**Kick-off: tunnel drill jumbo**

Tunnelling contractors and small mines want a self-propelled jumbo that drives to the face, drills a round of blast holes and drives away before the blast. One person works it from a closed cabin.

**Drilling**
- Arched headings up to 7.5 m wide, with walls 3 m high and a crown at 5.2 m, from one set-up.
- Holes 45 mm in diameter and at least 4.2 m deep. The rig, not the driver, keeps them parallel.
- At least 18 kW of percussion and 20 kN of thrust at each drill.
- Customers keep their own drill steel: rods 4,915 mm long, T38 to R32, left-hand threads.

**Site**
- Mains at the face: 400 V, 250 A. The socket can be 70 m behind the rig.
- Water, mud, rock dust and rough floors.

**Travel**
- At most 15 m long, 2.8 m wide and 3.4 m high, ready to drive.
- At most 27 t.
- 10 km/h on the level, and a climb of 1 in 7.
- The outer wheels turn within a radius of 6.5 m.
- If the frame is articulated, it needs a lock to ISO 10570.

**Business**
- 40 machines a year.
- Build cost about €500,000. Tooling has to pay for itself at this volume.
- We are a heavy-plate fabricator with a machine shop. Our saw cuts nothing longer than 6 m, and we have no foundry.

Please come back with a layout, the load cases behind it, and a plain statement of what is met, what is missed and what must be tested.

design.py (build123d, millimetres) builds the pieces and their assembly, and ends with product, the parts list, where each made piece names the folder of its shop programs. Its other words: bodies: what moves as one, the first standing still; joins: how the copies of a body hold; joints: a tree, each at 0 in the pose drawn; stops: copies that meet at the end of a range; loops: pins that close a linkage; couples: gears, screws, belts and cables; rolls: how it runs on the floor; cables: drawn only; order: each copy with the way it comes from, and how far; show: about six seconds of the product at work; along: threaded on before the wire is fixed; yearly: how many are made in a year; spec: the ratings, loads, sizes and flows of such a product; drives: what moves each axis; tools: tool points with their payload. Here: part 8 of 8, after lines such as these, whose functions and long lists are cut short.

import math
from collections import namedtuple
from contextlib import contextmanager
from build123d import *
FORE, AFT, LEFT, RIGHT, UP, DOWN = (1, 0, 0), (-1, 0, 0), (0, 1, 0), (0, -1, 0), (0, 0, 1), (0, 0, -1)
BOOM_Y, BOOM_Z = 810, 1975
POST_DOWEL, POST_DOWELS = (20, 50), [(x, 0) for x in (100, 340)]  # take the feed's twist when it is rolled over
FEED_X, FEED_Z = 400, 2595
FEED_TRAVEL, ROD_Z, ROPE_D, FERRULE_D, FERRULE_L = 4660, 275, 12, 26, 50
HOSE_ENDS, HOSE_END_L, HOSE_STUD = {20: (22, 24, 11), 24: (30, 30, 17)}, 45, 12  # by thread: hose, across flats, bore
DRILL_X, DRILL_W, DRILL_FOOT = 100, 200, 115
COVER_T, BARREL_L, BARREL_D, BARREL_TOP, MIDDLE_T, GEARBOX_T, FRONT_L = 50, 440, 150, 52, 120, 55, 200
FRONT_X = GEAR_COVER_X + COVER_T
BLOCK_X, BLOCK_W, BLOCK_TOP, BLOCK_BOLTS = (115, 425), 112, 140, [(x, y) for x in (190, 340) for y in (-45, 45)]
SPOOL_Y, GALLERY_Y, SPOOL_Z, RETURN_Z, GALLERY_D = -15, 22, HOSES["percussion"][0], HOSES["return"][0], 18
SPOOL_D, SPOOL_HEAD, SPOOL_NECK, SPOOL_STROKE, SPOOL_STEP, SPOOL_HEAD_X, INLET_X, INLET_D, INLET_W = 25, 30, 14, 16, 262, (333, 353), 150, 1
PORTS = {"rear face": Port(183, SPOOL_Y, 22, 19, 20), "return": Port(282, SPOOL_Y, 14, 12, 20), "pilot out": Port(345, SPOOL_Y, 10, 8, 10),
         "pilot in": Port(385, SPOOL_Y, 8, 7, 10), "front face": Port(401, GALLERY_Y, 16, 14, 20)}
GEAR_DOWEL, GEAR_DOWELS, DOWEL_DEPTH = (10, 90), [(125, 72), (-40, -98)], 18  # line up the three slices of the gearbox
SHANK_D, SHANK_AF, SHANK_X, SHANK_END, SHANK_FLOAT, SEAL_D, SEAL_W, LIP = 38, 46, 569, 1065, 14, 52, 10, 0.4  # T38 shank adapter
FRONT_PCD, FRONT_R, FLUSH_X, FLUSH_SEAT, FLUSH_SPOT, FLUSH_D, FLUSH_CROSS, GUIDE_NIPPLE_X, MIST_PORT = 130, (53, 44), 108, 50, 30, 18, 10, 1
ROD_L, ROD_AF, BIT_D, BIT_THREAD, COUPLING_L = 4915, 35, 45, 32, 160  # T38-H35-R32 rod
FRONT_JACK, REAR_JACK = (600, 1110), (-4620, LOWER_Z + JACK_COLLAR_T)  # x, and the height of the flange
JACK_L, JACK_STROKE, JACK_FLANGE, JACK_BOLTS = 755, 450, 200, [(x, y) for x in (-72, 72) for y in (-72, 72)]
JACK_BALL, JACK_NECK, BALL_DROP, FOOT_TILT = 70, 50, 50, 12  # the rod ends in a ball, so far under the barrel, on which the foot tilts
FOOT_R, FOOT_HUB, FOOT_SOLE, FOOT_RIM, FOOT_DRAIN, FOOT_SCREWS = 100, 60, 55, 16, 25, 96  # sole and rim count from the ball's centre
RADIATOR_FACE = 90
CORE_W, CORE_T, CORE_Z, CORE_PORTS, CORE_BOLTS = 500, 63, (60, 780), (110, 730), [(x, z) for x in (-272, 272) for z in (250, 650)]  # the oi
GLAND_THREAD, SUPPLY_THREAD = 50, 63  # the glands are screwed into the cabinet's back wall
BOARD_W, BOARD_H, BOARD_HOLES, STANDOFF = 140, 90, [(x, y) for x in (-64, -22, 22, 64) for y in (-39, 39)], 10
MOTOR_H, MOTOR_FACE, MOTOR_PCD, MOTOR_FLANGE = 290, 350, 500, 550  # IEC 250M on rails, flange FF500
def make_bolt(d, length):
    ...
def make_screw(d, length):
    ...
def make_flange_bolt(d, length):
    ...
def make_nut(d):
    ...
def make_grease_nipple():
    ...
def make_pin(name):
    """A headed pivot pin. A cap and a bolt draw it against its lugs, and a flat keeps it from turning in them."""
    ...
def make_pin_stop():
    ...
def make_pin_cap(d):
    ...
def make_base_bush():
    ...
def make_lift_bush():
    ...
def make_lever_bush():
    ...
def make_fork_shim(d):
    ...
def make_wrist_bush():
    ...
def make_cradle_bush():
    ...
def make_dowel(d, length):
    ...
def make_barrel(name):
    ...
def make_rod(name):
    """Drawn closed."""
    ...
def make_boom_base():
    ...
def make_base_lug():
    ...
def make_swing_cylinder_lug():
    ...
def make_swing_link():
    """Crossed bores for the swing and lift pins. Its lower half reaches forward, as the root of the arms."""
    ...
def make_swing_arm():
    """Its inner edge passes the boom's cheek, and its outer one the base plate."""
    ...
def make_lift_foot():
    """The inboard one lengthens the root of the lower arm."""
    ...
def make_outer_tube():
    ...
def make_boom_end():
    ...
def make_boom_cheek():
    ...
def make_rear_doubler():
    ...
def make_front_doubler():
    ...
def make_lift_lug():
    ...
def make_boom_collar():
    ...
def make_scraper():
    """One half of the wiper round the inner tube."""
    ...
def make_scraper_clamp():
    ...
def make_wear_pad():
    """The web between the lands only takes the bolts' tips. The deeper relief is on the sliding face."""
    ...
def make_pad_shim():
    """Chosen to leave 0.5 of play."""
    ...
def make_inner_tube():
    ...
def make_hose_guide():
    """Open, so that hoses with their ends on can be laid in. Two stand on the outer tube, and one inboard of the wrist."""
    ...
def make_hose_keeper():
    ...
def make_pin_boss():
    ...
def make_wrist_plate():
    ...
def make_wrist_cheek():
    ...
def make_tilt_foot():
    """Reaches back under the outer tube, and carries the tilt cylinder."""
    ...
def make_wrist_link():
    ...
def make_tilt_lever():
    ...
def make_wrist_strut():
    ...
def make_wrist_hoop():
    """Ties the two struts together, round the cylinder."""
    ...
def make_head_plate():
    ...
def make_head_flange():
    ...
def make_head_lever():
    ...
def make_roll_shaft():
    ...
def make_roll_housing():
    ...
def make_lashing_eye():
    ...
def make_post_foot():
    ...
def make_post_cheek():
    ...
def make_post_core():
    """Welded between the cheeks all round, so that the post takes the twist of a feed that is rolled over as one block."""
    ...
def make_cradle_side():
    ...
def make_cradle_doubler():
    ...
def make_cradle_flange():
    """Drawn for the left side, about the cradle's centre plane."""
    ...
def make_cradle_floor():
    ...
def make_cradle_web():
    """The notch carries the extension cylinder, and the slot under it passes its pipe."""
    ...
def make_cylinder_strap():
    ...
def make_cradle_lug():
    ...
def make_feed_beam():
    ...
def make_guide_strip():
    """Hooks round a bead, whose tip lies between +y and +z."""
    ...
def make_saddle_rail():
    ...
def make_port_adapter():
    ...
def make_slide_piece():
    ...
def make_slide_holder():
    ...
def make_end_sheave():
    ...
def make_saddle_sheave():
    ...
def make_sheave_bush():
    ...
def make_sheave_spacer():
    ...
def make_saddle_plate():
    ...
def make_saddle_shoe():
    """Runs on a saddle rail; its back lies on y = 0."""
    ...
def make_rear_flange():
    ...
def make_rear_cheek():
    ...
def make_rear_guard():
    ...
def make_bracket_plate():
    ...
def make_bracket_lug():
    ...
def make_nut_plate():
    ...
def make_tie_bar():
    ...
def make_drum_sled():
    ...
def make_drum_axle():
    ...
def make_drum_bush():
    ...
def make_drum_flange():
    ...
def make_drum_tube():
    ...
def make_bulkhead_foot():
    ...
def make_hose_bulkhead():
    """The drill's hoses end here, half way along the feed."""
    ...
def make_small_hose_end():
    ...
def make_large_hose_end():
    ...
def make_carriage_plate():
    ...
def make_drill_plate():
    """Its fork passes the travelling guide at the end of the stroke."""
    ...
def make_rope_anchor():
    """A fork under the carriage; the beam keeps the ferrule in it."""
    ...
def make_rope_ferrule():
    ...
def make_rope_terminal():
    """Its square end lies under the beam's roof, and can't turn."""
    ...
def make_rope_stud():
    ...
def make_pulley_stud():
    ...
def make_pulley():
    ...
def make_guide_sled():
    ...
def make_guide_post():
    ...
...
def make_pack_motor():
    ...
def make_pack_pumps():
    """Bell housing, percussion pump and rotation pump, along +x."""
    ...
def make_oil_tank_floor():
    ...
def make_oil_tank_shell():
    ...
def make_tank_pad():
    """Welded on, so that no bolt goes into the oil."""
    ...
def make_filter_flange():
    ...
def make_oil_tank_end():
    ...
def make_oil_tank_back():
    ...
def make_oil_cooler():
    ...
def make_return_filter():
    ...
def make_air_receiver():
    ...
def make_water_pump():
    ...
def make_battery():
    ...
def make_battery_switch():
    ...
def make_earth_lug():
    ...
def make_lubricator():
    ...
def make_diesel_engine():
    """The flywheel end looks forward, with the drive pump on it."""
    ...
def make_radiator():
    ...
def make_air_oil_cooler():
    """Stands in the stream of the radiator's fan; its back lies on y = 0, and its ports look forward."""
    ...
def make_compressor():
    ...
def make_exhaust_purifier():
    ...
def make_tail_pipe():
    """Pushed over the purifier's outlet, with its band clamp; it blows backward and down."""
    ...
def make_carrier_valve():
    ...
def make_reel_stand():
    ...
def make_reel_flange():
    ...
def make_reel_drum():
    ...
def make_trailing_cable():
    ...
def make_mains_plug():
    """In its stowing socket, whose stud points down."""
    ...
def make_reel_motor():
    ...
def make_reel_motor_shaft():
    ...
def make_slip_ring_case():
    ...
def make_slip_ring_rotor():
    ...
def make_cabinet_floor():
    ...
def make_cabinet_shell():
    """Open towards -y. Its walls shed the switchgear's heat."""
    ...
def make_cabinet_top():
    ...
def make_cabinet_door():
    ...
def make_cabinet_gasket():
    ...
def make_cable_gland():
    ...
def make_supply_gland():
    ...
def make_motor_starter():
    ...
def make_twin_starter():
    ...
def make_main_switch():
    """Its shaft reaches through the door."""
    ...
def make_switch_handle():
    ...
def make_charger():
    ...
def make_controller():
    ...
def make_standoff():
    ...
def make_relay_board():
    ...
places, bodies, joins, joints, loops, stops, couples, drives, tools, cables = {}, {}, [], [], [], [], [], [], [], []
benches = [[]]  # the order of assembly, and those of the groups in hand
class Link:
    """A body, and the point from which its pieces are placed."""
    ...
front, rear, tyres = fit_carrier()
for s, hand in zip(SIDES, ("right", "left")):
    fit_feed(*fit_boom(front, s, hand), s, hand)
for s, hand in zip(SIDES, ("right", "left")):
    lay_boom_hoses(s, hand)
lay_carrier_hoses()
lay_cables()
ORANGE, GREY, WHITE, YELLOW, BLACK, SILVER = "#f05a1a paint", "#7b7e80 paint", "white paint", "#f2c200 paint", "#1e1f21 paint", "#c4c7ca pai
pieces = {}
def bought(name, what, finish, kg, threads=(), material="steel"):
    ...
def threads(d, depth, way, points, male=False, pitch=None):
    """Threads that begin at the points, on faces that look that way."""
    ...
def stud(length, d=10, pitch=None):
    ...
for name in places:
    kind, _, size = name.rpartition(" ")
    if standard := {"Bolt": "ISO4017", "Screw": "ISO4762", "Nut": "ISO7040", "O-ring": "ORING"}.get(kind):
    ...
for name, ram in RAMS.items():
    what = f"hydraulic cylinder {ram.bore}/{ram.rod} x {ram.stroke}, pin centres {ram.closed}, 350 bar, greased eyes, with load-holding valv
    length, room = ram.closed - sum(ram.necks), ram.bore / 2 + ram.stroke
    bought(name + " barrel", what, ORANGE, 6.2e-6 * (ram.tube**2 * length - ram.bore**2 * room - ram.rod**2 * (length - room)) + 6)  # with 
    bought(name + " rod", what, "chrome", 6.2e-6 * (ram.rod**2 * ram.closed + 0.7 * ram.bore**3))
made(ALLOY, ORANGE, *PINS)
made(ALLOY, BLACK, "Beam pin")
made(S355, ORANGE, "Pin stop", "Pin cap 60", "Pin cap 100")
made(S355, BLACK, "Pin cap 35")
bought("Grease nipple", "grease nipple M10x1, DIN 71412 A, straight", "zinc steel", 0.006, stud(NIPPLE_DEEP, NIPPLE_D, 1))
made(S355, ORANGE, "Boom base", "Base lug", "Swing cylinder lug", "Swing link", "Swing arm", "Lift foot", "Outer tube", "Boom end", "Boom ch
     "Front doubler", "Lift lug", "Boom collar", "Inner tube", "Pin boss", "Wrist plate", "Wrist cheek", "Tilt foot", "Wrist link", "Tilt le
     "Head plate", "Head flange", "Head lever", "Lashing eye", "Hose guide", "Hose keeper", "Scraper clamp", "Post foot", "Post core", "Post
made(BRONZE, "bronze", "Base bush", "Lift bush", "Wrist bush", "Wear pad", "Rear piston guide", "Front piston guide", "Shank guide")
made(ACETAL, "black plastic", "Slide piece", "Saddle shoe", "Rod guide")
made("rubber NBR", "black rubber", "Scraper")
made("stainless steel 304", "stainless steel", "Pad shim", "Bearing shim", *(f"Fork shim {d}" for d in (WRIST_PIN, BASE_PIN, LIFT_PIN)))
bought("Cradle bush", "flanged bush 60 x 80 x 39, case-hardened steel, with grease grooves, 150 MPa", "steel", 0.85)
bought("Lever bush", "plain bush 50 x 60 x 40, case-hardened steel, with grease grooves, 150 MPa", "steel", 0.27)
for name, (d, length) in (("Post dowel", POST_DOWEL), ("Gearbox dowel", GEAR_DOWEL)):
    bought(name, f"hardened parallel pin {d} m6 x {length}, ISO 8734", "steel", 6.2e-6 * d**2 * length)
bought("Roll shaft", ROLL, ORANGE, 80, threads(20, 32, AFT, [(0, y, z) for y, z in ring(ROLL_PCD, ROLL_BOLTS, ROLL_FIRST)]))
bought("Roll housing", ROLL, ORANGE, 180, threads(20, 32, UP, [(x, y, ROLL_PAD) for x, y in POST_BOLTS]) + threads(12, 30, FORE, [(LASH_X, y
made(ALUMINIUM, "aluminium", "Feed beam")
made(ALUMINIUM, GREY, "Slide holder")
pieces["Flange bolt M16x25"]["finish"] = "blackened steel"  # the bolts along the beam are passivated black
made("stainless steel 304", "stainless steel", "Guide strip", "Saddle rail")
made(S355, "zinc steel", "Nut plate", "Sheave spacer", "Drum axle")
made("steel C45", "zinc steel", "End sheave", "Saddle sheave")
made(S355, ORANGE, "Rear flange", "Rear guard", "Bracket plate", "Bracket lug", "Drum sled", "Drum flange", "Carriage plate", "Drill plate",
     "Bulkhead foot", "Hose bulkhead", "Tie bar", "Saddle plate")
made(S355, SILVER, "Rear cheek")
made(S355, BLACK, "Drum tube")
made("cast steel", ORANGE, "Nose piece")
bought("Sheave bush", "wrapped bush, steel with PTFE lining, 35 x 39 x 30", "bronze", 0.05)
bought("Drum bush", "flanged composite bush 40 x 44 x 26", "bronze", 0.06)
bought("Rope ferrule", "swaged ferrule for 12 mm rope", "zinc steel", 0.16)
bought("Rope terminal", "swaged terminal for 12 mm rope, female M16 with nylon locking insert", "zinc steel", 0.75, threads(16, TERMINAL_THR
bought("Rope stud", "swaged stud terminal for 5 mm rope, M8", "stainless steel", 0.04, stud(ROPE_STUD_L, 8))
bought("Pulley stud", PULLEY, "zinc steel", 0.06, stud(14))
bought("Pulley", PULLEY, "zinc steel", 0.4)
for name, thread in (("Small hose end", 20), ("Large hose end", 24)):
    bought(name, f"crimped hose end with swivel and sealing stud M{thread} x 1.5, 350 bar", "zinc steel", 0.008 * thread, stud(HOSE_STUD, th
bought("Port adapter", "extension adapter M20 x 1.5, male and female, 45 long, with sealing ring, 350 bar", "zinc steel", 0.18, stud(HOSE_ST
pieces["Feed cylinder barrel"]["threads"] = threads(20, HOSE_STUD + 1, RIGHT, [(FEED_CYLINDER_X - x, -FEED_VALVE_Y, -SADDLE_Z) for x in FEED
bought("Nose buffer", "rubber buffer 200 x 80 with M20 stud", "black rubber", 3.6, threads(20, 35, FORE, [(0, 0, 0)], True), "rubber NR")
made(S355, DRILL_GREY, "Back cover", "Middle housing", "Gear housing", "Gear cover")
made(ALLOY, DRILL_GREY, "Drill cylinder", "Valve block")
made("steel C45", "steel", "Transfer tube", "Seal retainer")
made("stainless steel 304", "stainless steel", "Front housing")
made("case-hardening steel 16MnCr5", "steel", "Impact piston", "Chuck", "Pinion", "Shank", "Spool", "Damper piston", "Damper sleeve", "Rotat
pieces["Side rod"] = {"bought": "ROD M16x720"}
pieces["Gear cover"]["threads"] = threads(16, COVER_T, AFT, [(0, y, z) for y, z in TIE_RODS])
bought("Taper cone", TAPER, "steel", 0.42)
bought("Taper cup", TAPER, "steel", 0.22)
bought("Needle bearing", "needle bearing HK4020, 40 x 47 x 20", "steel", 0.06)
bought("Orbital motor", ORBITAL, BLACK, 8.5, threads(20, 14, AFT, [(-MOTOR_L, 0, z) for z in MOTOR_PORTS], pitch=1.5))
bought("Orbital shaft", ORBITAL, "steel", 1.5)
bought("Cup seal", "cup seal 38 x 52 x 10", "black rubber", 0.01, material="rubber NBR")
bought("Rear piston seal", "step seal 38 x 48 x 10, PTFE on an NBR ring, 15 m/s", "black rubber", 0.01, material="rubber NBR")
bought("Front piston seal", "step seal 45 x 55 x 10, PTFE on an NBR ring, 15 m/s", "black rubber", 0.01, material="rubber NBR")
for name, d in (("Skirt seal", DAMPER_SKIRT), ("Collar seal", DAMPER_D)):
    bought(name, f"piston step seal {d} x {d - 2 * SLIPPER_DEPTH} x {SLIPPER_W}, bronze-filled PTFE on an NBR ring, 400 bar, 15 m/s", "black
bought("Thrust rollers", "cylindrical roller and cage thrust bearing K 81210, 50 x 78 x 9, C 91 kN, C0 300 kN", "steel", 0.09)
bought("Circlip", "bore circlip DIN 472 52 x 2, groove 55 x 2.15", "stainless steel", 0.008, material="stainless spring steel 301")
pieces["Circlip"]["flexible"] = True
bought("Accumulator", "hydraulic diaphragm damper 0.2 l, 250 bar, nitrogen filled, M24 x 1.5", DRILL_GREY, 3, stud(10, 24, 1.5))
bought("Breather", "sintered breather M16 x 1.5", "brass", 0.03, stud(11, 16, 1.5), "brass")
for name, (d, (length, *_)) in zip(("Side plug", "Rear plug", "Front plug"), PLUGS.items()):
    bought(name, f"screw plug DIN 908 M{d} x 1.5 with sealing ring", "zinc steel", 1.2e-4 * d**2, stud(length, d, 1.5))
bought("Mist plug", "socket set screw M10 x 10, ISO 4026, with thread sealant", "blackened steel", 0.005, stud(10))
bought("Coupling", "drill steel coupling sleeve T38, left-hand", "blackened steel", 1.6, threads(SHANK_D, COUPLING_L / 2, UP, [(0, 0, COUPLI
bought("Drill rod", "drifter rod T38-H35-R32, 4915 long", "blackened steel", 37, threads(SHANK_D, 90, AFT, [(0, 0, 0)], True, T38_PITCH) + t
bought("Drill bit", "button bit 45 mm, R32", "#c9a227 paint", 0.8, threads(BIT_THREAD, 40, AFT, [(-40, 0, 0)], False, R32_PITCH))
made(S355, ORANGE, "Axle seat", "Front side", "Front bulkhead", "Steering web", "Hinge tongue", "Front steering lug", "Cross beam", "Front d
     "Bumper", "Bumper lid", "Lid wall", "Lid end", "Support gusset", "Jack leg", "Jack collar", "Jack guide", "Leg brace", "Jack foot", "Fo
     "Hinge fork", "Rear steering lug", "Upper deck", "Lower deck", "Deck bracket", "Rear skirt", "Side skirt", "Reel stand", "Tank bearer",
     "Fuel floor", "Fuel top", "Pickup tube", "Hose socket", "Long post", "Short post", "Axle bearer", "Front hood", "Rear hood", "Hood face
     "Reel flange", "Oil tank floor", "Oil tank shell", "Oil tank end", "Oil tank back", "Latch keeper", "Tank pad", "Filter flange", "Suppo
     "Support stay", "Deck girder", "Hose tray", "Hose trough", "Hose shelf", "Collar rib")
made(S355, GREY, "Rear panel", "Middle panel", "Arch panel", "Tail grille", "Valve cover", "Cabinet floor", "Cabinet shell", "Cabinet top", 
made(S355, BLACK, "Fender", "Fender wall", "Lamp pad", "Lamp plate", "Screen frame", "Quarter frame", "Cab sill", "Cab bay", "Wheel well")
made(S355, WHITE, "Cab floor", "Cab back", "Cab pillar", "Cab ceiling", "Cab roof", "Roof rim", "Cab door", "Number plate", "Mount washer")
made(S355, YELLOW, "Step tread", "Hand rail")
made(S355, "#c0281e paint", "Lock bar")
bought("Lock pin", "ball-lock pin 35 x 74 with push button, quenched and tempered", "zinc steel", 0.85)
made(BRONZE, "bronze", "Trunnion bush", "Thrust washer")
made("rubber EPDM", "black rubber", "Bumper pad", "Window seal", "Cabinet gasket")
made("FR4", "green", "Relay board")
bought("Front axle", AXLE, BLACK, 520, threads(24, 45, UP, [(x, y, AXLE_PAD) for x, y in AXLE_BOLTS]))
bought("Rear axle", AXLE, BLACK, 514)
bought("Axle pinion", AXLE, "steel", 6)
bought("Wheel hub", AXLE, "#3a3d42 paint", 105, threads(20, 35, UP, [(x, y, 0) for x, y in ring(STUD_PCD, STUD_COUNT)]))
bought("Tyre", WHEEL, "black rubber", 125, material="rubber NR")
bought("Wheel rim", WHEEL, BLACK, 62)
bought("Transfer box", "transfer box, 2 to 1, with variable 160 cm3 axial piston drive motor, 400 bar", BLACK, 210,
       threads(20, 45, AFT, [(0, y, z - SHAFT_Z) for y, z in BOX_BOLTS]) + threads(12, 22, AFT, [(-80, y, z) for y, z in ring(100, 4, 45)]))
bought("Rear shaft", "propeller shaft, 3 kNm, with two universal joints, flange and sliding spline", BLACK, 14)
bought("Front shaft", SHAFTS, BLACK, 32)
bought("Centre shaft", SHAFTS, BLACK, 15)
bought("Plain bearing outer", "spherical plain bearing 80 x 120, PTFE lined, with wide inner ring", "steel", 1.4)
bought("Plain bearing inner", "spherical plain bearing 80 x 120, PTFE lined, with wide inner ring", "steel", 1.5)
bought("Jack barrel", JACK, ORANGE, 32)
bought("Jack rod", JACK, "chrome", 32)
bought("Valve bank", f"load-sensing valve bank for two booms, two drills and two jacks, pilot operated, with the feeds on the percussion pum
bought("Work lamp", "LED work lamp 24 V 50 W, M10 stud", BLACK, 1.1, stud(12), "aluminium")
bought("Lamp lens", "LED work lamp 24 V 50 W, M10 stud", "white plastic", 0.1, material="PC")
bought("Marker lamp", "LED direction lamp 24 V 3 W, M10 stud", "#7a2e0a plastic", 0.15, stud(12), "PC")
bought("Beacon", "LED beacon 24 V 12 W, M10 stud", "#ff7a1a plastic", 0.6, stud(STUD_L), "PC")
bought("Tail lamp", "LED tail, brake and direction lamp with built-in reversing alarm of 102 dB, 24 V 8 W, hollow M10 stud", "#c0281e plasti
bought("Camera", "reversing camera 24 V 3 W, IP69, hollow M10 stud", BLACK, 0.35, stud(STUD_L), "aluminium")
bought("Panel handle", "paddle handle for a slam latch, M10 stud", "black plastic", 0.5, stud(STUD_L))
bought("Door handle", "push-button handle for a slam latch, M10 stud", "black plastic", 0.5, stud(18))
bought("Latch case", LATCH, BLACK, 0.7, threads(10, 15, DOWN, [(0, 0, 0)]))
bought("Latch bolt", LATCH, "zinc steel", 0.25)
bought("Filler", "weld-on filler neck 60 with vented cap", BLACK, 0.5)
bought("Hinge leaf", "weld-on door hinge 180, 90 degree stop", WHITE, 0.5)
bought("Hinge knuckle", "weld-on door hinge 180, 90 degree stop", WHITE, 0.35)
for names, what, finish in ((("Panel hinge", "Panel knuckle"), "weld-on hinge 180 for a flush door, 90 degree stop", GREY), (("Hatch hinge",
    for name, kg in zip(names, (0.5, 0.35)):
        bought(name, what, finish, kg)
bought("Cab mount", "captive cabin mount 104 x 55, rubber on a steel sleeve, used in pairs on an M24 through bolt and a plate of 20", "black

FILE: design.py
for name, kg in (("Windscreen", 15), ("Lower pane", 6.6), ("Rear pane", 17), ("Quarter pane", 1.4), ("Door pane", 9)):
    bought(name, f"laminated safety glass 6 mm, {name.lower()}", "clear", kg, material="glass")
bought("Seat", "suspension seat with belt", "black plastic", 38)
bought("Steering column", "steering column with wheel and orbital valve", "black plastic", 14)
bought("Lever valve", "pilot lever valve, three levers", "black plastic", 5)
bought("Boom lever valve", "pilot lever valve, eight levers", "black plastic", 11)
bought("Brake pedal", "pedal with modulating brake valve", "black plastic", 3.5)
bought("Drive pedal", "accelerator pedal with Hall sensor, 24 V", "black plastic", 0.9)
bought("Switch panel", "cabin switch panel 24 V 30 A, with key, direction lever, parking brake, start buttons, lamp relays and fuses", "black plastic", 1.5, material="ABS")
bought("Boom controller", "mobile controller 24 V, eight sensor inputs and eight 2 A valve outputs", "aluminium", 0.9, material="aluminium")
bought("Display", "display 24 V 8 W, with camera input", "black plastic", 1.2, material="ABS")
STOP = "emergency stop station, 40 mm head, twist release, 2 NC, 24 V 6 A"
bought("Stop station", STOP, "yellow plastic", 0.3, material="PC")
bought("Stop button", STOP, "red plastic", 0.05, material="PC")
bought("Diesel engine", "diesel engine 110 kW, Stage IIIA, with air filter, 24 V alternator, 90 cm3 drive pump, and working and charge pumps of 28 and 16 cm3", "#3a3d42 paint", 645)
bought("Carrier valve", "valve block 210 bar, with steering priority, brake and charging valves, and three pilot-operated sections", BLACK, 19)
bought("Pack motor", "IEC motor 250M B35 on rails, 55 kW, 1480 rpm, 400 V 98 A", "#2f5a8a paint", 430, threads(16, 22, FORE, [(MOTOR_FACE, y, MOTOR_H + z) for y, z in MOTOR_BOLTS]))
bought("Pack pumps", "power-controlled piston pumps, 100 and 60 cm3, with bell housing and coupling", BLACK, 125)
bought("Oil cooler", "water-cooled oil cooler 50 kW", SILVER, 32)
bought("Return filter", "return filter 10 micron with flange seal, level and temperature switch", BLACK, 7)
bought("Air receiver", "air receiver 30 l, 11 bar, with safety valve and pressure switch", BLACK, 28)
bought("Water pump", "water booster pump 7.5 kW, 400 V, 15 bar, with flow switch", BLACK, 95)
bought("Battery", "starter battery 12 V 100 Ah in its tray", "black plastic", 28, material="PP")
bought("Battery switch", "battery isolator 24 V 250 A, with fuses of 15, 30 and 40 A for controls, cabin and charger", "red plastic", 1.5, material="PA6-GF30")
bought("Earth lug", "bare ring terminal 35 mm2, M8", "tin", 0.011, material="copper, tinned")
bought("Lubricator", "shank lubricator 4 l, 24 V", SILVER, 9)
bought("Radiator", "radiator and charge air cooler with hydraulic fan", BLACK, 75, threads(10, 32, LEFT, [(x, RADIATOR_FACE, z) for x, z in CORE_BOLTS]))
bought("Air-oil cooler", "bar-and-plate air-oil cooler core 500 x 720 x 63, 30 kW at 45 K, 120 l/min, with thermostatic bypass", BLACK, 21, material="aluminium")
bought("Compressor", "screw compressor 7.5 kW, 400 V, 1 m3/min", "#2f5a8a paint", 120)
bought("Exhaust purifier", "catalytic exhaust purifier and silencer, lagged", "stainless steel", 30)
bought("Tail pipe", "turn-down tail pipe 76 with band clamp", "stainless steel", 0.9, material="stainless steel 304")
bought("Fairlead", "four-roller cable fairlead, opening 450 x 90", BLACK, 24)
bought("Trailing cable", "trailing cable 3 x 95 + 3 x 16 mm2, 1000 V, 80 m", "black rubber", 360, material="rubber CR")
for names, what, kgs in ((("Reel motor", "Reel motor shaft"), "orbital hydraulic wheel motor 315 cm3 with brake", (24, 9)), (("Slip ring case", "Slip ring rotor"), "slip ring unit 4 x 250 A, 1000 V, with bearing and geared limit switch", (23, 11))):
    for name, kg in zip(names, kgs):
        bought(name, what, BLACK, kg)
bought("Mains plug", "mains plug 3P+E 250 A, 1000 V, with stowing socket, M10 stud", "red plastic", 4.5, stud(STUD_L), "PA6-GF30")
bought("Motor starter", "star-delta starter with motor breaker, 55 kW, 24 V coil", "grey plastic", 6, material="PA6-GF30")
bought("Twin starter", "two direct starters with motor breakers, 7.5 kW each, 24 V coils", "grey plastic", 2.5, material="PA6-GF30")
bought("Main switch", "main circuit breaker 250 A with earth-leakage and phase-order relay, and extension shaft", "grey plastic", 5, material="PA6-GF30")
bought("Switch handle", "door-coupled rotary handle with door interlock, for three padlocks, IP65", "red plastic", 0.3, material="PA6-GF30")
bought("Charger", "power supply and battery charger, 3 x 400 V to 24 V 30 A, with input and output fuses", "aluminium", 1.5, material="aluminium")
bought("Controller", "mobile controller 24 V, for engine or drive", "aluminium", 1.2, material="aluminium")
GLAND = "brass cable gland M50 x 1.5, long thread, cable 27 to 35 mm or multi-hole insert, IP68"
bought("Cable gland", GLAND, "nickel", 0.3, stud(15, GLAND_THREAD, 1.5), "brass")
bought("Supply gland", "brass cable gland M63 x 1.5, long thread, cable 34 to 45 mm, IP68", "nickel", 0.45, stud(15, SUPPLY_THREAD, 1.5), "brass")
bought("Standoff", "hexagon standoff M3 x 10, male and female", "brass", 0.002, stud(6, 3) + threads(3, 7, UP, [(0, 0, STANDOFF)]), "brass")

aim = {"right swing": -14, "right wrist swing": 14, "right lift": 26, "right wrist tilt": -26, "left swing": 22, "left wrist swing": -22, "left lift": -6, "left wrist tilt": 6}
show = [
    {"move": {"steering": 12}, "seconds": 0.6},
    {"move": {"steering": 0, **{f"{end} {hand} jack": z - JACK_L - BALL_DROP - FOOT_SOLE for end, (_, z) in (("front", FRONT_JACK), ("rear", REAR_JACK)) for hand in ("right", "left")}}, "seconds": 0.8},
    {"move": {"right telescope": 1000, "left telescope": 1000, "right extension": 1200, "left extension": 1200}, "seconds": 1.2},
    {"move": aim, "seconds": 1.5},
    {"move": {"right roll": 60, "left roll": -90, "right cradle tilt": 3, "left cradle tilt": 3, "right extension": 1600, "left extension": 1600}, "seconds": 1.2},
    {"move": {"right feed": FEED_TRAVEL, "left feed": FEED_TRAVEL, "right rotation": -1440, "left rotation": -1440}, "seconds": 2.2, "steady": True},
]
drill = Link("right feed", (FEED_X + DRILL_X, -BOOM_Y, FEED_Z + ROD_Z))
spec = {
    "size": [12860, None, 3070], "grams": 22_000_000, "volts": 400, "watts": 125_000,
    "flows": [
        {"of": "oil", "bar": 225, "in": drill.at(BLOCK_X[0] - HOSE_END_L + 3, GALLERY_Y, SPOOL_Z), "out": drill.at(PORTS["rear face"].x, SPOOL_Y, BARREL_TOP - 10),
         "open": {"right spool": -SPOOL_STROKE}, "shut": {"right spool": 0}, "bore": 3},
        {"of": "water", "bar": 15, "in": drill.at(FLUSH_WAY * (FLUSH_SEAT + HOSE_END_L - 3) + (FRONT_X + FLUSH_X, 0, 0)), "out": drill.at(SHANK_END + ROD_L + 60, 0, 0), "bore": 3},
    ],
}


def copies(name, piece):
    return [place * piece for place in places[name]]


if __name__ == "__main__":
    assembly = Compound(children=[
        *copies("Front bulkhead", make_front_bulkhead()),  # Front bulkhead
        *copies("Front side", make_front_side()),  # Front side
        *copies("Axle seat", make_axle_seat()),  # Axle seat
        *copies("Steering web", make_steering_web()),  # Steering web
        *copies("Hose tray", make_hose_tray()),  # Hose tray
        *copies("Hose trough", make_hose_trough()),  # Hose trough
        *copies("Hose shelf", make_hose_shelf()),  # Hose shelf
        *copies("Lock bar", make_lock_bar()),  # Lock bar
        *copies("Lock pin", make_lock_pin()),  # Lock pin
        *copies("Hinge tongue", make_hinge_tongue()),  # Hinge tongue
        *copies("Front steering lug", make_front_steering_lug()),  # Front steering lug
        *copies("Pin stop", make_pin_stop()),  # Pin stop
        *copies("Cross beam", make_cross_beam()),  # Cross beam
        *copies("Front deck", make_front_deck()),  # Front deck
        *copies("Boom support", make_boom_support()),  # Boom support
        *copies("Cab bearer", make_cab_bearer()),  # Cab bearer
        *copies("Bumper", make_bumper()),  # Bumper
        *copies("Bumper lid", make_bumper_lid()),  # Bumper lid
        *copies("Lid wall", make_lid_wall()),  # Lid wall
        *copies("Lid end", make_lid_end()),  # Lid end
        *copies("Support gusset", make_support_gusset()),  # Support gusset
        *copies("Support rib", make_support_rib()),  # Support rib
        *copies("Support stay", make_support_stay()),  # Support stay
        *copies("Deck girder", make_deck_girder()),  # Deck girder
        *copies("Jack leg", make_jack_leg()),  # Jack leg
        *copies("Jack collar", make_jack_collar()),  # Jack collar
        *copies("Collar rib", make_collar_rib()),  # Collar rib
        *copies("Jack guide", make_jack_guide()),  # Jack guide
        *copies("Leg brace", make_leg_brace()),  # Leg brace
        *copies("Lamp pad", make_lamp_pad()),  # Lamp pad
        *copies("Fender wall", make_fender_wall()),  # Fender wall
        *copies("Fender", make_fender()),  # Fender
        *copies("Step hanger", make_step_hanger()),  # Step hanger
        *copies("Step tread", make_step_tread()),  # Step tread
        *copies("Plain bearing outer", make_plain_bearing_outer()),  # Plain bearing outer
        *copies("Plain bearing inner", make_plain_bearing_inner()),  # Plain bearing inner
        *copies("Thrust washer", make_thrust_washer()),  # Thrust washer
        *copies("Front axle", make_front_axle()),  # Front axle
        *copies("Wheel hub", make_wheel_hub()),  # Wheel hub
        *copies("Front shaft", make_front_shaft()),  # Front shaft
        *copies("Centre shaft", make_centre_shaft()),  # Centre shaft
        *copies("Steering cylinder barrel", make_barrel("Steering cylinder")),  # Steering cylinder barrel
        *copies("Steering cylinder rod", make_rod("Steering cylinder")),  # Steering cylinder rod
        *copies("Cylinder pin", make_pin("Cylinder pin")),  # Cylinder pin
        *copies("Rear bulkhead", make_rear_bulkhead()),  # Rear bulkhead
        *copies("Rear side", make_rear_side()),  # Rear side
        *copies("Gearbox web", make_gearbox_web()),  # Gearbox web
        *copies("Axle web", make_axle_web()),  # Axle web
        *copies("Tail plate", make_tail_plate()),  # Tail plate
        *copies("Hinge fork", make_hinge_fork()),  # Hinge fork
        *copies("Rear steering lug", make_rear_steering_lug()),  # Rear steering lug
        *copies("Hose socket", make_hose_socket()),  # Hose socket
        *copies("Upper deck", make_upper_deck()),  # Upper deck
        *copies("Lower deck", make_lower_deck()),  # Lower deck
        *copies("Wheel well", make_wheel_well()),  # Wheel well
        *copies("Deck bracket", make_deck_bracket()),  # Deck bracket
        *copies("Rear skirt", make_rear_skirt()),  # Rear skirt
        *copies("Side skirt", make_side_skirt()),  # Side skirt
        *copies("Reel stand", make_reel_stand()),  # Reel stand
        *copies("Tank bearer", make_tank_bearer()),  # Tank bearer
        *copies("Fuel wall", make_fuel_wall()),  # Fuel wall
        *copies("Pickup tube", make_pickup_tube()),  # Pickup tube
        *copies("Fuel shell", make_fuel_shell()),  # Fuel shell
        *copies("Fuel floor", make_fuel_floor()),  # Fuel floor
        *copies("Fuel top", make_fuel_top()),  # Fuel top
        *copies("Filler", make_filler()),  # Filler
        *copies("Long post", make_long_post()),  # Long post
        *copies("Short post", make_short_post()),  # Short post
        *copies("Tail grille", make_tail_grille()),  # Tail grille
        *copies("Transfer box", make_transfer_box()),  # Transfer box
        *copies("Rear axle", make_rear_axle()),  # Rear axle
        *copies("Axle pinion", make_axle_pinion()),  # Axle pinion
        *copies("Axle bearer", make_axle_bearer()),  # Axle bearer
        *copies("Trunnion bush", make_trunnion_bush()),  # Trunnion bush
        *copies("Grease nipple", make_grease_nipple()),  # Grease nipple
        *copies("Rear shaft", make_rear_shaft()),  # Rear shaft
        *copies("Hinge pin", make_pin("Hinge pin")),  # Hinge pin
        *copies("Jack barrel", make_jack_barrel()),  # Jack barrel
        *copies("Jack rod", make_jack_rod()),  # Jack rod
        *copies("Jack foot", make_jack_foot()),  # Jack foot
        *copies("Foot keeper", make_foot_keeper()),  # Foot keeper
        *copies("Work lamp", make_work_lamp()),  # Work lamp
        *copies("Lamp lens", make_lamp_lens()),  # Lamp lens
        *copies("Bumper pad", make_bumper_pad()),  # Bumper pad
        *copies("Number plate", make_number_plate()),  # Number plate
        *copies("Valve bank", make_valve_bank()),  # Valve bank
        *copies("Valve cover", make_valve_cover()),  # Valve cover
        *copies("Diesel engine", make_diesel_engine()),  # Diesel engine
        *copies("Reel drum", make_reel_drum()),  # Reel drum
        *copies("Reel flange", make_reel_flange()),  # Reel flange
        *copies("Trailing cable", make_trailing_cable()),  # Trailing cable
        *copies("Slip ring case", make_slip_ring_case()),  # Slip ring case
        *copies("Slip ring rotor", make_slip_ring_rotor()),  # Slip ring rotor
        *copies("Reel motor", make_reel_motor()),  # Reel motor
        *copies("Reel motor shaft", make_reel_motor_shaft()),  # Reel motor shaft
        *copies("Oil tank floor", make_oil_tank_floor()),  # Oil tank floor
        *copies("Oil tank shell", make_oil_tank_shell()),  # Oil tank shell
        *copies("Oil tank end", make_oil_tank_end()),  # Oil tank end
        *copies("Oil tank back", make_oil_tank_back()),  # Oil tank back
        *copies("Tank pad", make_tank_pad()),  # Tank pad
        *copies("Filter flange", make_filter_flange()),  # Filter flange
        *copies("Side plug", make_side_plug()),  # Side plug
        *copies("Oil cooler", make_oil_cooler()),  # Oil cooler
        *copies("Return filter", make_return_filter()),  # Return filter
        *copies("Pack motor", make_pack_motor()),  # Pack motor
        *copies("Pack pumps", make_pack_pumps()),  # Pack pumps
        *copies("Air receiver", make_air_receiver()),  # Air receiver
        *copies("Water pump", make_water_pump()),  # Water pump
        *copies("Battery", make_battery()),  # Battery
        *copies("Battery switch", make_battery_switch()),  # Battery switch
        *copies("Lubricator", make_lubricator()),  # Lubricator
        *copies("Radiator", make_radiator()),  # Radiator
        *copies("Air-oil cooler", make_air_oil_cooler()),  # Air-oil cooler
        *copies("Compressor", make_compressor()),  # Compressor
        *copies("Exhaust purifier", make_exhaust_purifier()),  # Exhaust purifier
        *copies("Tail pipe", make_tail_pipe()),  # Tail pipe
        *copies("Carrier valve", make_carrier_valve()),  # Carrier valve
        *copies("Fairlead", make_fairlead()),  # Fairlead
        *copies("Cabinet floor", make_cabinet_floor()),  # Cabinet floor
        *copies("Cabinet shell", make_cabinet_shell()),  # Cabinet shell
        *copies("Cabinet top", make_cabinet_top()),  # Cabinet top
        *copies("Earth lug", make_earth_lug()),  # Earth lug
        *copies("Cable gland", make_cable_gland()),  # Cable gland
        *copies("Supply gland", make_supply_gland()),  # Supply gland
        *copies("Twin starter", make_twin_starter()),  # Twin starter
        *copies("Motor starter", make_motor_starter()),  # Motor starter
        *copies("Main switch", make_main_switch()),  # Main switch
        *copies("Switch handle", make_switch_handle()),  # Switch handle
        *copies("Charger", make_charger()),  # Charger
        *copies("Controller", make_controller()),  # Controller
        *copies("Standoff", make_standoff()),  # Standoff
        *copies("Relay board", make_relay_board()),  # Relay board
        *copies("Cabinet gasket", make_cabinet_gasket()),  # Cabinet gasket
        *copies("Cabinet door", make_cabinet_door()),  # Cabinet door
        *copies("Front hood", make_front_hood()),  # Front hood
        *copies("Hood face", make_hood_face()),  # Hood face
        *copies("Hatch", make_hatch()),  # Hatch
        *copies("Hatch end", make_hatch_end()),  # Hatch end
        *copies("Beacon", make_beacon()),  # Beacon
        *copies("Tail lamp", make_tail_lamp()),  # Tail lamp
        *copies("Camera", make_camera()),  # Camera
        *copies("Stop station", make_stop_station()),  # Stop station
        *copies("Stop button", make_stop_button()),  # Stop button
        *copies("Mains plug", make_mains_plug()),  # Mains plug
        *copies("Rear hood", make_rear_hood()),  # Rear hood
        *copies("Middle panel", make_middle_panel()),  # Middle panel
        *copies("Panel handle", make_panel_handle()),  # Panel handle
        *copies("Rear panel", make_rear_panel()),  # Rear panel
        *copies("Arch panel", make_arch_panel()),  # Arch panel

        *copies("Cab mount", make_cab_mount()),  # Cab mount
        *copies("Mount washer", make_mount_washer()),  # Mount washer
        *copies("Bolt M24x200", make_bolt(24, 200)),  # Bolt M24x200
        *copies("Nut M24", make_nut(24)),  # Nut M24
        *copies("Cab floor", make_cab_floor()),  # Cab floor
        *copies("Cab back", make_cab_back()),  # Cab back
        *copies("Cab pillar", make_cab_pillar()),  # Cab pillar
        *copies("Console side", make_console_side()),  # Console side
        *copies("Console", make_console()),  # Console
        *copies("Cab bay", make_cab_bay()),  # Cab bay
        *copies("Cab sill", make_cab_sill()),  # Cab sill
        *copies("Cab ceiling", make_cab_ceiling()),  # Cab ceiling
        *copies("Roof rim", make_roof_rim()),  # Roof rim
        *copies("Cab roof", make_cab_roof()),  # Cab roof
        *copies("Screen frame", make_screen_frame()),  # Screen frame
        *copies("Quarter frame", make_quarter_frame()),  # Quarter frame
        *copies("Lamp plate", make_lamp_plate()),  # Lamp plate
        *copies("Marker box", make_marker_box()),  # Marker box
        *copies("Marker face", make_marker_face()),  # Marker face
        *copies("Steering column", make_steering_column()),  # Steering column
        *copies("Lever valve", make_lever_valve()),  # Lever valve
        *copies("Boom lever valve", make_boom_lever_valve()),  # Boom lever valve
        *copies("Brake pedal", make_brake_pedal()),  # Brake pedal
        *copies("Drive pedal", make_drive_pedal()),  # Drive pedal
        *copies("Switch panel", make_switch_panel()),  # Switch panel
        *copies("Boom controller", make_boom_controller()),  # Boom controller
        *copies("Display", make_display()),  # Display
        *copies("Seat", make_seat()),  # Seat
        *copies("Windscreen", make_windscreen()),  # Windscreen
        *copies("Lower pane", make_lower_pane()),  # Lower pane
        *copies("Rear pane", make_rear_pane()),  # Rear pane
        *copies("Quarter pane", make_quarter_pane()),  # Quarter pane
        *copies("Marker lamp", make_marker_lamp()),  # Marker lamp
        *copies("Cab door", make_cab_door()),  # Cab door
        *copies("Hand rail", make_hand_rail()),  # Hand rail
        *copies("Hinge leaf", make_hinge_leaf()),  # Hinge leaf
        *copies("Hinge knuckle", make_hinge_knuckle()),  # Hinge knuckle
        *copies("Panel hinge", make_hinge_leaf()),  # Panel hinge
        *copies("Panel knuckle", make_panel_knuckle()),  # Panel knuckle
        *copies("Hatch hinge", make_hinge_leaf()),  # Hatch hinge
        *copies("Hatch knuckle", make_hatch_knuckle()),  # Hatch knuckle
        *copies("Latch keeper", make_latch_keeper()),  # Latch keeper
        *copies("Latch case", make_latch_case()),  # Latch case
        *copies("Latch bolt", make_latch_bolt()),  # Latch bolt
        *copies("Window seal", make_window_seal()),  # Window seal
        *copies("Door pane", make_door_pane()),  # Door pane
        *copies("Door handle", make_door_handle()),  # Door handle
        *copies("Tyre", make_tyre()),  # Tyre
        *copies("Wheel rim", make_wheel_rim()),  # Wheel rim
        *copies("Boom base", make_boom_base()),  # Boom base
        *copies("Base lug", make_base_lug()),  # Base lug
        *copies("Swing cylinder lug", make_swing_cylinder_lug()),  # Swing cylinder lug
        *copies("Swing link", make_swing_link()),  # Swing link
        *copies("Lift foot", make_lift_foot()),  # Lift foot
        *copies("Swing arm", make_swing_arm()),  # Swing arm
        *copies("Base bush", make_base_bush()),  # Base bush
        *copies("Lift bush", make_lift_bush()),  # Lift bush
        *copies("Lever bush", make_lever_bush()),  # Lever bush
        *copies("Fork shim 60", make_fork_shim(60)),  # Fork shim 60
        *copies("Fork shim 80", make_fork_shim(80)),  # Fork shim 80
        *copies("Fork shim 100", make_fork_shim(100)),  # Fork shim 100
        *copies("Pin cap 100", make_pin_cap(100)),  # Pin cap 100
        *copies("Swing pin", make_pin("Swing pin")),  # Swing pin
        *copies("Swing cylinder barrel", make_barrel("Swing cylinder")),  # Swing cylinder barrel
        *copies("Swing cylinder rod", make_rod("Swing cylinder")),  # Swing cylinder rod
        *copies("Swing arm pin", make_pin("Swing arm pin")),  # Swing arm pin
        *copies("Swing foot pin", make_pin("Swing foot pin")),  # Swing foot pin
        *copies("Pin cap 60", make_pin_cap(60)),  # Pin cap 60
        *copies("Outer tube", make_outer_tube()),  # Outer tube
        *copies("Boom end", make_boom_end()),  # Boom end
        *copies("Boom collar", make_boom_collar()),  # Boom collar
        *copies("Boom cheek", make_boom_cheek()),  # Boom cheek
        *copies("Rear doubler", make_rear_doubler()),  # Rear doubler
        *copies("Front doubler", make_front_doubler()),  # Front doubler
        *copies("Lift lug", make_lift_lug()),  # Lift lug
        *copies("Hose guide", make_hose_guide()),  # Hose guide
        *copies("Hose keeper", make_hose_keeper()),  # Hose keeper
        *copies("Lift pin", make_pin("Lift pin")),  # Lift pin
        *copies("Lift cylinder barrel", make_barrel("Lift cylinder")),  # Lift cylinder barrel
        *copies("Lift cylinder rod", make_rod("Lift cylinder")),  # Lift cylinder rod
        *copies("Lift cylinder pin", make_pin("Lift cylinder pin")),  # Lift cylinder pin
        *copies("Inner tube", make_inner_tube()),  # Inner tube
        *copies("Wrist plate", make_wrist_plate()),  # Wrist plate
        *copies("Wrist cheek", make_wrist_cheek()),  # Wrist cheek
        *copies("Pin boss", make_pin_boss()),  # Pin boss
        *copies("Tilt foot", make_tilt_foot()),  # Tilt foot
        *copies("Telescope cylinder barrel", make_barrel("Telescope cylinder")),  # Telescope cylinder barrel
        *copies("Telescope cylinder rod", make_rod("Telescope cylinder")),  # Telescope cylinder rod
        *copies("Rod eye pin", make_pin("Rod eye pin")),  # Rod eye pin
        *copies("Pad shim", make_pad_shim()),  # Pad shim
        *copies("Wear pad", make_wear_pad()),  # Wear pad
        *copies("Telescope pin", make_pin("Telescope pin")),  # Telescope pin
        *copies("Scraper", make_scraper()),  # Scraper
        *copies("Scraper clamp", make_scraper_clamp()),  # Scraper clamp
        *copies("Wrist link", make_wrist_link()),  # Wrist link
        *copies("Tilt lever", make_tilt_lever()),  # Tilt lever
        *copies("Wrist strut", make_wrist_strut()),  # Wrist strut
        *copies("Wrist hoop", make_wrist_hoop()),  # Wrist hoop
        *copies("Wrist bush", make_wrist_bush()),  # Wrist bush
        *copies("Cradle bush", make_cradle_bush()),  # Cradle bush
        *copies("Post dowel", make_dowel(*POST_DOWEL)),  # Post dowel
        *copies("Tilt pin", make_pin("Tilt pin")),  # Tilt pin
        *copies("Tilt cylinder barrel", make_barrel("Tilt cylinder")),  # Tilt cylinder barrel
        *copies("Tilt cylinder rod", make_rod("Tilt cylinder")),  # Tilt cylinder rod
        *copies("Tilt lever pin", make_pin("Tilt lever pin")),  # Tilt lever pin
        *copies("Head flange", make_head_flange()),  # Head flange
        *copies("Head lever", make_head_lever()),  # Head lever
        *copies("Head plate", make_head_plate()),  # Head plate
        *copies("Roll shaft", make_roll_shaft()),  # Roll shaft
        *copies("Roll housing", make_roll_housing()),  # Roll housing
        *copies("Head pin", make_pin("Head pin")),  # Head pin
        *copies("Wrist cylinder barrel", make_barrel("Wrist cylinder")),  # Wrist cylinder barrel
        *copies("Wrist cylinder rod", make_rod("Wrist cylinder")),  # Wrist cylinder rod
        *copies("Clevis pin", make_pin("Clevis pin")),  # Clevis pin
        *copies("Lashing eye", make_lashing_eye()),  # Lashing eye
        *copies("Post foot", make_post_foot()),  # Post foot
        *copies("Post core", make_post_core()),  # Post core
        *copies("Post cheek", make_post_cheek()),  # Post cheek
        *copies("Cradle cylinder barrel", make_barrel("Cradle cylinder")),  # Cradle cylinder barrel
        *copies("Cradle cylinder rod", make_rod("Cradle cylinder")),  # Cradle cylinder rod
        *copies("Cradle cylinder pin", make_pin("Cradle cylinder pin")),  # Cradle cylinder pin
        *copies("Cradle floor", make_cradle_floor()),  # Cradle floor
        *copies("Cradle web", make_cradle_web()),  # Cradle web
        *copies("Cylinder strap", make_cylinder_strap()),  # Cylinder strap
        *copies("Cradle side", make_cradle_side()),  # Cradle side
        *copies("Cradle flange", make_cradle_flange()),  # Cradle flange
        *copies("Cradle doubler", make_cradle_doubler()),  # Cradle doubler
        *copies("Cradle lug", make_cradle_lug()),  # Cradle lug
        *copies("Slide holder", make_slide_holder()),  # Slide holder
        *copies("Slide piece", make_slide_piece()),  # Slide piece
        *copies("Extension cylinder barrel", make_barrel("Extension cylinder")),  # Extension cylinder barrel
        *copies("Extension cylinder rod", make_rod("Extension cylinder")),  # Extension cylinder rod
        *copies("Cradle pin", make_pin("Cradle pin")),  # Cradle pin
        *copies("Feed beam", make_feed_beam()),  # Feed beam
        *copies("Guide strip", make_guide_strip()),  # Guide strip
        *copies("Saddle rail", make_saddle_rail()),  # Saddle rail
        *copies("Port adapter", make_port_adapter()),  # Port adapter
        *copies("Bulkhead foot", make_bulkhead_foot()),  # Bulkhead foot
        *copies("Hose bulkhead", make_hose_bulkhead()),  # Hose bulkhead
        *copies("Large hose end", make_large_hose_end()),  # Large hose end
        *copies("Small hose end", make_small_hose_end()),  # Small hose end
        *copies("Rope stud", make_rope_stud()),  # Rope stud
        *copies("Nut plate", make_nut_plate()),  # Nut plate
        *copies("Bracket plate", make_bracket_plate()),  # Bracket plate
        *copies("Bracket lug", make_bracket_lug()),  # Bracket lug
        *copies("Feed cylinder barrel", make_barrel("Feed cylinder")),  # Feed cylinder barrel
        *copies("Feed cylinder rod", make_rod("Feed cylinder")),  # Feed cylinder rod
        *copies("Rope ferrule", make_rope_ferrule()),  # Rope ferrule
        *copies("Saddle plate", make_saddle_plate()),  # Saddle plate
        *copies("Saddle pin", make_pin("Saddle pin")),  # Saddle pin
        *copies("Pin cap 35", make_pin_cap(35)),  # Pin cap 35
        *copies("Saddle sheave", make_saddle_sheave()),  # Saddle sheave
        *copies("Sheave bush", make_sheave_bush()),  # Sheave bush
        *copies("Saddle shoe", make_saddle_shoe()),  # Saddle shoe
        *copies("End sheave", make_end_sheave()),  # End sheave
        *copies("Sheave spacer", make_sheave_spacer()),  # Sheave spacer
        *copies("Beam pin", make_pin("Beam pin")),  # Beam pin
        *copies("Carriage plate", make_carriage_plate()),  # Carriage plate
        *copies("Rope anchor", make_rope_anchor()),  # Rope anchor
        *copies("Drill plate", make_drill_plate()),  # Drill plate
        *copies("Middle housing", make_middle_housing()),  # Middle housing
        *copies("Needle bearing", make_needle_bearing()),  # Needle bearing
        *copies("Gear housing", make_gear_housing()),  # Gear housing
        *copies("Chuck", make_chuck()),  # Chuck
        *copies("Taper cup", make_taper_cup()),  # Taper cup
        *copies("Taper cone", make_taper_cone()),  # Taper cone
        *copies("Pinion", make_pinion()),  # Pinion
        *copies("Gear cover", make_gear_cover()),  # Gear cover
        *copies("Bearing shim", make_bearing_shim()),  # Bearing shim
        *copies("Orbital motor", make_orbital_motor()),  # Orbital motor
        *copies("Orbital shaft", make_orbital_shaft()),  # Orbital shaft
        *copies("Damper piston", make_damper_piston()),  # Damper piston
        *copies("Rotation bush", make_rotation_bush()),  # Rotation bush
        *copies("Thrust rollers", make_thrust_rollers()),  # Thrust rollers
        *copies("Skirt seal", make_skirt_seal()),  # Skirt seal
        *copies("Collar seal", make_collar_seal()),  # Collar seal
        *copies("O-ring 99x3", make_o_ring(99, 3)),  # O-ring 99x3
        *copies("O-ring 95x3", make_o_ring(95, 3)),  # O-ring 95x3
        *copies("Mist plug", make_mist_plug()),  # Mist plug
        *copies("Gearbox dowel", make_dowel(*GEAR_DOWEL)),  # Gearbox dowel
        *copies("Damper sleeve", make_damper_sleeve()),  # Damper sleeve
        *copies("Drill cylinder", make_drill_cylinder()),  # Drill cylinder
        *copies("Front piston guide", make_front_piston_guide()),  # Front piston guide
        *copies("Front piston seal", make_front_piston_seal()),  # Front piston seal
        *copies("Valve block", make_valve_block()),  # Valve block
        *copies("Spool", make_spool()),  # Spool
        *copies("Rear plug", make_rear_plug()),  # Rear plug
        *copies("Front plug", make_front_plug()),  # Front plug
        *copies("Accumulator", make_accumulator()),  # Accumulator
        *copies("Transfer tube", make_transfer_tube()),  # Transfer tube
        *copies("Impact piston", make_impact_piston()),  # Impact piston
        *copies("Rear piston guide", make_rear_piston_guide()),  # Rear piston guide
        *copies("Rear piston seal", make_rear_piston_seal()),  # Rear piston seal
        *copies("Seal retainer", make_seal_retainer()),  # Seal retainer
        *copies("Back cover", make_back_cover()),  # Back cover
        *copies("Breather", make_breather()),  # Breather
        *copies("Side rod", make_side_rod()),  # Side rod
        *copies("Shank", make_shank()),  # Shank
        *copies("Front housing", make_front_housing()),  # Front housing
        *copies("Cup seal", make_cup_seal()),  # Cup seal
        *copies("Stop ring", make_stop_ring()),  # Stop ring
        *copies("Shank guide", make_shank_guide()),  # Shank guide
        *copies("Circlip", make_circlip()),  # Circlip
        *copies("Drum sled", make_drum_sled()),  # Drum sled
        *copies("Drum axle", make_drum_axle()),  # Drum axle
        *copies("Drum tube", make_drum_tube()),  # Drum tube
        *copies("Drum flange", make_drum_flange()),  # Drum flange
        *copies("Drum bush", make_drum_bush()),  # Drum bush
        *copies("Guide sled", make_guide_sled()),  # Guide sled
        *copies("Guide post", make_guide_post()),  # Guide post
        *copies("Rod guide", make_rod_guide()),  # Rod guide
        *copies("Pulley stud", make_pulley_stud()),  # Pulley stud
        *copies("Pulley", make_pulley()),  # Pulley
        *copies("Tie bar", make_tie_bar()),  # Tie bar
        *copies("Nose piece", make_nose_piece()),  # Nose piece
        *copies("Nose buffer", make_nose_buffer()),  # Nose buffer
        *copies("Bracket pin", make_pin("Bracket pin")),  # Bracket pin
        *copies("Rear flange", make_rear_flange()),  # Rear flange
        *copies("Rear cheek", make_rear_cheek()),  # Rear cheek
        *copies("Rear guard", make_rear_guard()),  # Rear guard
        *copies("Rope terminal", make_rope_terminal()),  # Rope terminal
        *copies("Coupling", make_coupling()),  # Coupling
        *copies("Drill rod", make_drill_rod()),  # Drill rod
        *copies("Drill bit", make_drill_bit()),  # Drill bit
        *copies("Bolt M6x40", make_bolt(6, 40)),  # Bolt M6x40
        *copies("Bolt M10x35", make_bolt(10, 35)),  # Bolt M10x35
        *copies("Bolt M12x25", make_bolt(12, 25)),  # Bolt M12x25
        *copies("Bolt M20x45", make_bolt(20, 45)),  # Bolt M20x45
        *copies("Bolt M24x80", make_bolt(24, 80)),  # Bolt M24x80
        *copies("Flange bolt M8x25", make_flange_bolt(8, 25)),  # Flange bolt M8x25
        *copies("Flange bolt M12x25", make_flange_bolt(12, 25)),  # Flange bolt M12x25
        *copies("Flange bolt M12x35", make_flange_bolt(12, 35)),  # Flange bolt M12x35

        *copies("Flange bolt M12x55", make_flange_bolt(12, 55)),  # Flange bolt M12x55
        *copies("Flange bolt M16x25", make_flange_bolt(16, 25)),  # Flange bolt M16x25
        *copies("Flange bolt M16x40", make_flange_bolt(16, 40)),  # Flange bolt M16x40
        *copies("Flange bolt M16x55", make_flange_bolt(16, 55)),  # Flange bolt M16x55
        *copies("Flange bolt M16x160", make_flange_bolt(16, 160)),  # Flange bolt M16x160
        *copies("Nut M8", make_nut(8)),  # Nut M8
        *copies("Nut M10", make_nut(10)),  # Nut M10
        *copies("Nut M16", make_nut(16)),  # Nut M16
        *copies("O-ring 10x3", make_o_ring(10, 3)),  # O-ring 10x3
        *copies("O-ring 14.7x2", make_o_ring(14.7, 2)),  # O-ring 14.7x2
        *copies("O-ring 20x3", make_o_ring(20, 3)),  # O-ring 20x3
        *copies("O-ring 71x3", make_o_ring(71, 3)),  # O-ring 71x3
        *copies("Screw M3x6", make_screw(3, 6)),  # Screw M3x6
        *copies("Screw M6x12", make_screw(6, 12)),  # Screw M6x12
        *copies("Screw M8x16", make_screw(8, 16)),  # Screw M8x16
        *copies("Screw M10x100", make_screw(10, 100)),  # Screw M10x100
        *copies("Screw M12x45", make_screw(12, 45)),  # Screw M12x45
        *copies("Screw M12x80", make_screw(12, 80)),  # Screw M12x80
        *copies("Screw M20x70", make_screw(20, 70)),  # Screw M20x70
    ])

product = {
    "name": "Two-boom tunnel drilling jumbo",
    "yearly": 40,
    "pieces": pieces,
    "bodies": bodies,
    "joins": joins,
    "joints": joints,
    "loops": loops,
    "stops": stops,
    "couples": couples,
    "drives": drives,
    "tools": tools,
    "rolls": {"along": list(FORE), "wheels": tyres},
    # Mains, 400 V 250 A: plug, 80 m of trailing cable over the fairlead, slip rings, and the same 3 x 95 mm2 on to the main breaker with its earth-leakage relay. Two starters
    #   feed the pack motors (98 A each, 35 mm2 from the breaker on), the twin starter the water pump and the compressor (15 A each, 4 mm2), and the charger takes 2 A.
    #   Each cable has its earth core; the cabinet, its door and the frame have their own straps.
    # Control, 24 V: two batteries in series, with isolator. The alternator (55 A) charges them under way, and the charger (30 A) on the mains, against a load of 27 A.
    #   Fuse 15 A: relay board (its own fuse 5 A), engine and drive controllers, display, beacon, lubricator. Fuse 30 A, by a cable of its own: the cabin's switch panel, whose
    #   relays and fuses feed eight work lamps (2 A each), two direction lamps, the boom controller and, by the tail loom, two tail lamps, the camera and, in reverse,
    # two more work lamps and the tail lamps' alarms (5 A in all). Fuse 40 A: the charger. The starter motor lies on the isolator.
    # Inputs, to the relay board: oil level and temperature, air pressure, water flow, and the cable reel's limit switch, which holds back the pack motors until enough cable is off. Accelerator, direction lever and parking brake reach the drive controller by the
    #   cabin loom. The controllers work the drive motor's solenoid and the fan's valve.
    # Levers: eight a side for swing, lift, telescope, wrist tilt, wrist swing, roll, cradle and extension, three a side for feed, rotation and percussion, and five
    #   for the jacks and the reel. Their pilot oil works the valves. The pedal works the brakes of both axles.
    # Parallel holding: stroke sensors in the swing, lift, tilt and wrist cylinders report to the boom controller, which turns each wrist back by the boom's angle through
    # four proportional valves in the bank; over the last 10 degrees of lift, the cradle's lever levels the feed
    # Stop circuit: the buttons in the cabin, on the hood and at the tail lie in series with the coils of K1 to K3. K1 drops the starters, K2 stops the diesel, and K3 lets the
    #   spring brakes close. The load-holding valve on every cylinder and actuator then holds booms and feeds, as it does if a hose bursts.
    # Oil from each pack: 111 l/min at 225 bar for percussion (105) and feed (6), and 79 l/min for rotation; at the 50 bar that the rod asks in sound rock that is 54 kW, and the
    #   power control cuts percussion if it jams. It goes to the valve bank, by a twin hose to each cylinder and actuator, and to each drill by four hoses, beside one for water and one for oil mist.
    # Oil from the diesel: its working and charge pumps draw from the tank. One feeds the carrier's valve (brakes, rear jacks, reel, fan), and from there the steering
    #   and the valve bank, so that booms and front jacks move off the mains; the other fills the closed drive circuit, from which 35 l/min are flushed.
    #   All of that returns through the air-oil cooler in the radiator's stream, which takes the 22 kW of a climb, and then, with the packs' oil, through the water cooler and the filter.
    # Water goes from the tail through the cooler and the pump, at 15 bar, to the bits.
    "cables": cables,
    "order": benches[0],
    "show": show,
    "spec": spec,
}
